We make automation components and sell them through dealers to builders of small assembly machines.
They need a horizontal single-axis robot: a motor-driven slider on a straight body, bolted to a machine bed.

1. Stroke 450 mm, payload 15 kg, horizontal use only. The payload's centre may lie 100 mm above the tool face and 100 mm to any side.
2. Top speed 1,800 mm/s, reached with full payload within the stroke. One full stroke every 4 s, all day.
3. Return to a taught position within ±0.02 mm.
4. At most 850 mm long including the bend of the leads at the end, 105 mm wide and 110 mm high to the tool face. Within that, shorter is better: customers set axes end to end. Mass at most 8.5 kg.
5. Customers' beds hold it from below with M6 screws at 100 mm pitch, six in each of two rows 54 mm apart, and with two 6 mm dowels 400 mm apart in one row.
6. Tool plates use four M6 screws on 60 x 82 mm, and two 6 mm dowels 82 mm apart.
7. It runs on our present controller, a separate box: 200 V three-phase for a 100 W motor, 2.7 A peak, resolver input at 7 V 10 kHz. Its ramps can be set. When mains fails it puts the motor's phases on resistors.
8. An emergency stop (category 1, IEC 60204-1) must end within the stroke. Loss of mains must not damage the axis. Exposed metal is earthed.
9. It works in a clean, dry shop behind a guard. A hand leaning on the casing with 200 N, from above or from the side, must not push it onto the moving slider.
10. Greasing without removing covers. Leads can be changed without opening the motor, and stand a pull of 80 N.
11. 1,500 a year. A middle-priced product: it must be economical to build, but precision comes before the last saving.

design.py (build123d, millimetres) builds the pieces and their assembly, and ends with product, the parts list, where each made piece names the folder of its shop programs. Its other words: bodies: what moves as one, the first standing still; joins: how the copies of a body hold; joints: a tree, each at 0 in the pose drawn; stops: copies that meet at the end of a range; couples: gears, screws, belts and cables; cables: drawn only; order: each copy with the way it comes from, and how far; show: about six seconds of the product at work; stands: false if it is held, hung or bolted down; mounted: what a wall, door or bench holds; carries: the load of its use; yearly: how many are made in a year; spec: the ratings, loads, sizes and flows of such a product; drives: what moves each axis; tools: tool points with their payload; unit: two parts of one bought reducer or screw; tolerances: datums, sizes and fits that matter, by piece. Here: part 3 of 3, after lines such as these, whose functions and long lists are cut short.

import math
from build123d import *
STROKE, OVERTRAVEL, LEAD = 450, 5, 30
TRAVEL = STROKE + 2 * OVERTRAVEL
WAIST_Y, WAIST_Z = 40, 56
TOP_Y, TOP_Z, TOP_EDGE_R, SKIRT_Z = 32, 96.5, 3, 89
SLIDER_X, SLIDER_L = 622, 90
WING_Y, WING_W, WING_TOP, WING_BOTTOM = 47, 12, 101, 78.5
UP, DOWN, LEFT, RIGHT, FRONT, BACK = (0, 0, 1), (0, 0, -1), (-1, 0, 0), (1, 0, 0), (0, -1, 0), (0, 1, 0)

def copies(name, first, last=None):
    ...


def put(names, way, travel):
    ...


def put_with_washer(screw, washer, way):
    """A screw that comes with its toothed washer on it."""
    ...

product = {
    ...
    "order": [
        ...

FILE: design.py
        {"group": "drive", "steps": [
            put(["Ball screw-1", "Ball nut-1"], UP, 30),
            put("Slider-1", LEFT, 600),
            {"group": "retainer", "steps": [put("Retainer-1", UP, 30), put("Buffer-1", RIGHT, 20)]},
            put("@retainer", LEFT, 50),
            put(["Fixed bearing inner-2", "Fixed bearing outer-2"], LEFT, 40),
            put(["Fixed bearing inner-1", "Fixed bearing outer-1"], LEFT, 40),
            put("Spacer-1", LEFT, 30),
            put("Locknut-1", LEFT, 30),
            put("Set screw-1", UP, 30),
            put("Motor housing-1", LEFT, 50),
            put(copies("Retainer screw", 4), RIGHT, 30),
            {"group": "far end", "steps": [put("Far block-1", UP, 30), put("Buffer-2", LEFT, 20)]},
            put("@far end", RIGHT, 40),
            put(["Far bearing inner-1", "Far bearing outer-1"], RIGHT, 30),
            put("Circlip-1", RIGHT, 20),
        ]},
        put("@drive", UP, 60),
        put(copies("Block bolt", 4), DOWN, 30),
        put(copies("Slider bolt", 4), UP, 80),
        put(copies("Flange bolt", 4), RIGHT, 60),  # started through the far block, and tightened with the slider at the motor end, where the screw centres the nut
        put(copies("Block bolt", 5, 6), DOWN, 30),  # with the slider at the far end, where the nut centres the far block; then the nut is eased and tightened once more at the motor end
        {"group": "motor", "steps": [
            put("Front shield-1", UP, 30),
            put("Motor socket-1", LEFT, 20),  # it comes on the stator's tails
            # The stack stands on a ring anvil, clear of its winding; the hot case comes down to a step of that anvil, which sets the stack's stand-out
            {"group": "stator", "steps": [put("Motor stator-1", UP, 30), put("Stator key-1", LEFT, 30), put("Motor case-1", LEFT, 40)]},
            put("@stator", LEFT, 40),
            {"group": "rotor", "steps": [
                put("Motor shaft-1", UP, 30),
                put("Rotor key-1", UP, 20),
                put("Motor rotor-1", LEFT, 50),
                put(["Motor bearing inner-1", "Motor bearing outer-1"], LEFT, 30),
                put(["Motor bearing inner-2", "Motor bearing outer-2"], RIGHT, 30),
            ]},
            put("@rotor", LEFT, 60),
            {"group": "rear shield", "steps": [put("Rear shield-1", UP, 30), put("Wave washer-1", RIGHT, 30)]},
            put("@rear shield", LEFT, 40),
            put(copies("Tie screw", 2), LEFT, 60),
            put("Resolver rotor-1", LEFT, 20),
            put("Resolver stator-1", LEFT, 20),
            put("Set screw-2", UP, 20),
            {"group": "lid", "steps": [put("Resolver lid-1", UP, 30), put("Resolver socket-1", RIGHT, 20)]},  # the socket comes on the resolver's tails
            put("@lid", LEFT, 20),
            put(copies("Lid screw", 2), LEFT, 20),
            put("Coupling-1", RIGHT, 20),
            put("Hub screw-1", UP, 20),
        ]},
        # Both leads come finished, with their plugs, lug, tie, grommet, boot and sleeve on them
        put("Lead clamp-1", UP, 30),
        put("Clamp screw-1", UP, 30),
        put(copies("Earth lug", 2), BACK, 30),
        *put_with_washer("Earth screw-1", 1, UP),
        *put_with_washer("Earth screw-2", 2, UP),
        put("@motor", LEFT, 80),
        put(copies("Motor bolt", 2), LEFT, 80),
        put("Hub screw-2", UP, 50),  # last and through the window, so that the coupling is free of end load
        put("Earth lug-3", BACK, 20),
        *put_with_washer("Earth screw-3", 3, BACK),
        put("Motor plug-1", LEFT, 50),
        # The grommet is buttoned in as the cap's slot comes over the power lead
        {"group": "motor cap", "steps": [
            put("Motor cap-1", UP, 30),
            put(copies("Insert", 2), UP, 20),
            put("Insert-3", FRONT, 20),
            put("Insert-4", BACK, 20),
            put("Grommet-1", LEFT, 20),
        ]},
        put("@motor cap", LEFT, 40),
        put(copies("Motor cap screw", 2), LEFT, 30),
        put("Resolver plug-1", LEFT, 20),
        put("Boot-1", LEFT, 30),
        put("Far cap-1", RIGHT, 20),
        put(copies("Far cap screw", 4), RIGHT, 20),
        put("Front side cover-1", FRONT, 40),
        *put_with_washer("Cover screw-1", 4, FRONT),
        put(copies("Cover screw", 2, 5), FRONT, 20),
        put("Rear side cover-1", BACK, 40),
        *put_with_washer("Cover screw-6", 5, BACK),
        put(copies("Cover screw", 7, 10), BACK, 20),
        put("Top cover-1", UP, 30),
        *put_with_washer("Cover screw-11", 6, UP),
        put(copies("Cover screw", 12, 16), UP, 20),
        put("Lead sleeve-1", UP, 30),
        put(["Power plug-1", "Signal plug-1", "Exciter plug-1"], UP, 30),
    ],
    "show": [
        {"move": {"slide": -OVERTRAVEL - STROKE}, "seconds": 1.6},
        {"move": {"slide": -OVERTRAVEL - 2 * STROKE / 3}, "seconds": 0.7},
        {"move": {"slide": -OVERTRAVEL - STROKE / 3}, "seconds": 0.7},
        {"move": {"slide": -OVERTRAVEL}, "seconds": 0.7},
        {"move": {"slide": -OVERTRAVEL - STROKE}, "seconds": 1.1},
        {"move": {"slide": 0}, "seconds": 1.2},
    ],
    "carries": [{"on": ["Slider-1"], "newtons": 150}],
    "stands": False,  # it is bolted to a bed, and runs behind a guard: its slots are open
    "mounted": ["Base-1"],
    "spec": {"grams": 7700, "size": [None, None, WING_TOP], "volts": 200, "watts": 100,
             "loads": [{"on": "Slider-1", "newtons": 166, "way": RIGHT, "at": [SLIDER_X, 0, WING_TOP]},
                       {"on": "Top cover-1", "newtons": 200, "way": DOWN, "at": [SLIDER_X - TRAVEL / 2, 0, TOP_Z]},
                       {"on": "Front side cover-1", "newtons": 200, "way": BACK, "at": [SLIDER_X - TRAVEL / 2, -WAIST_Y, WAIST_Z]}]},
}
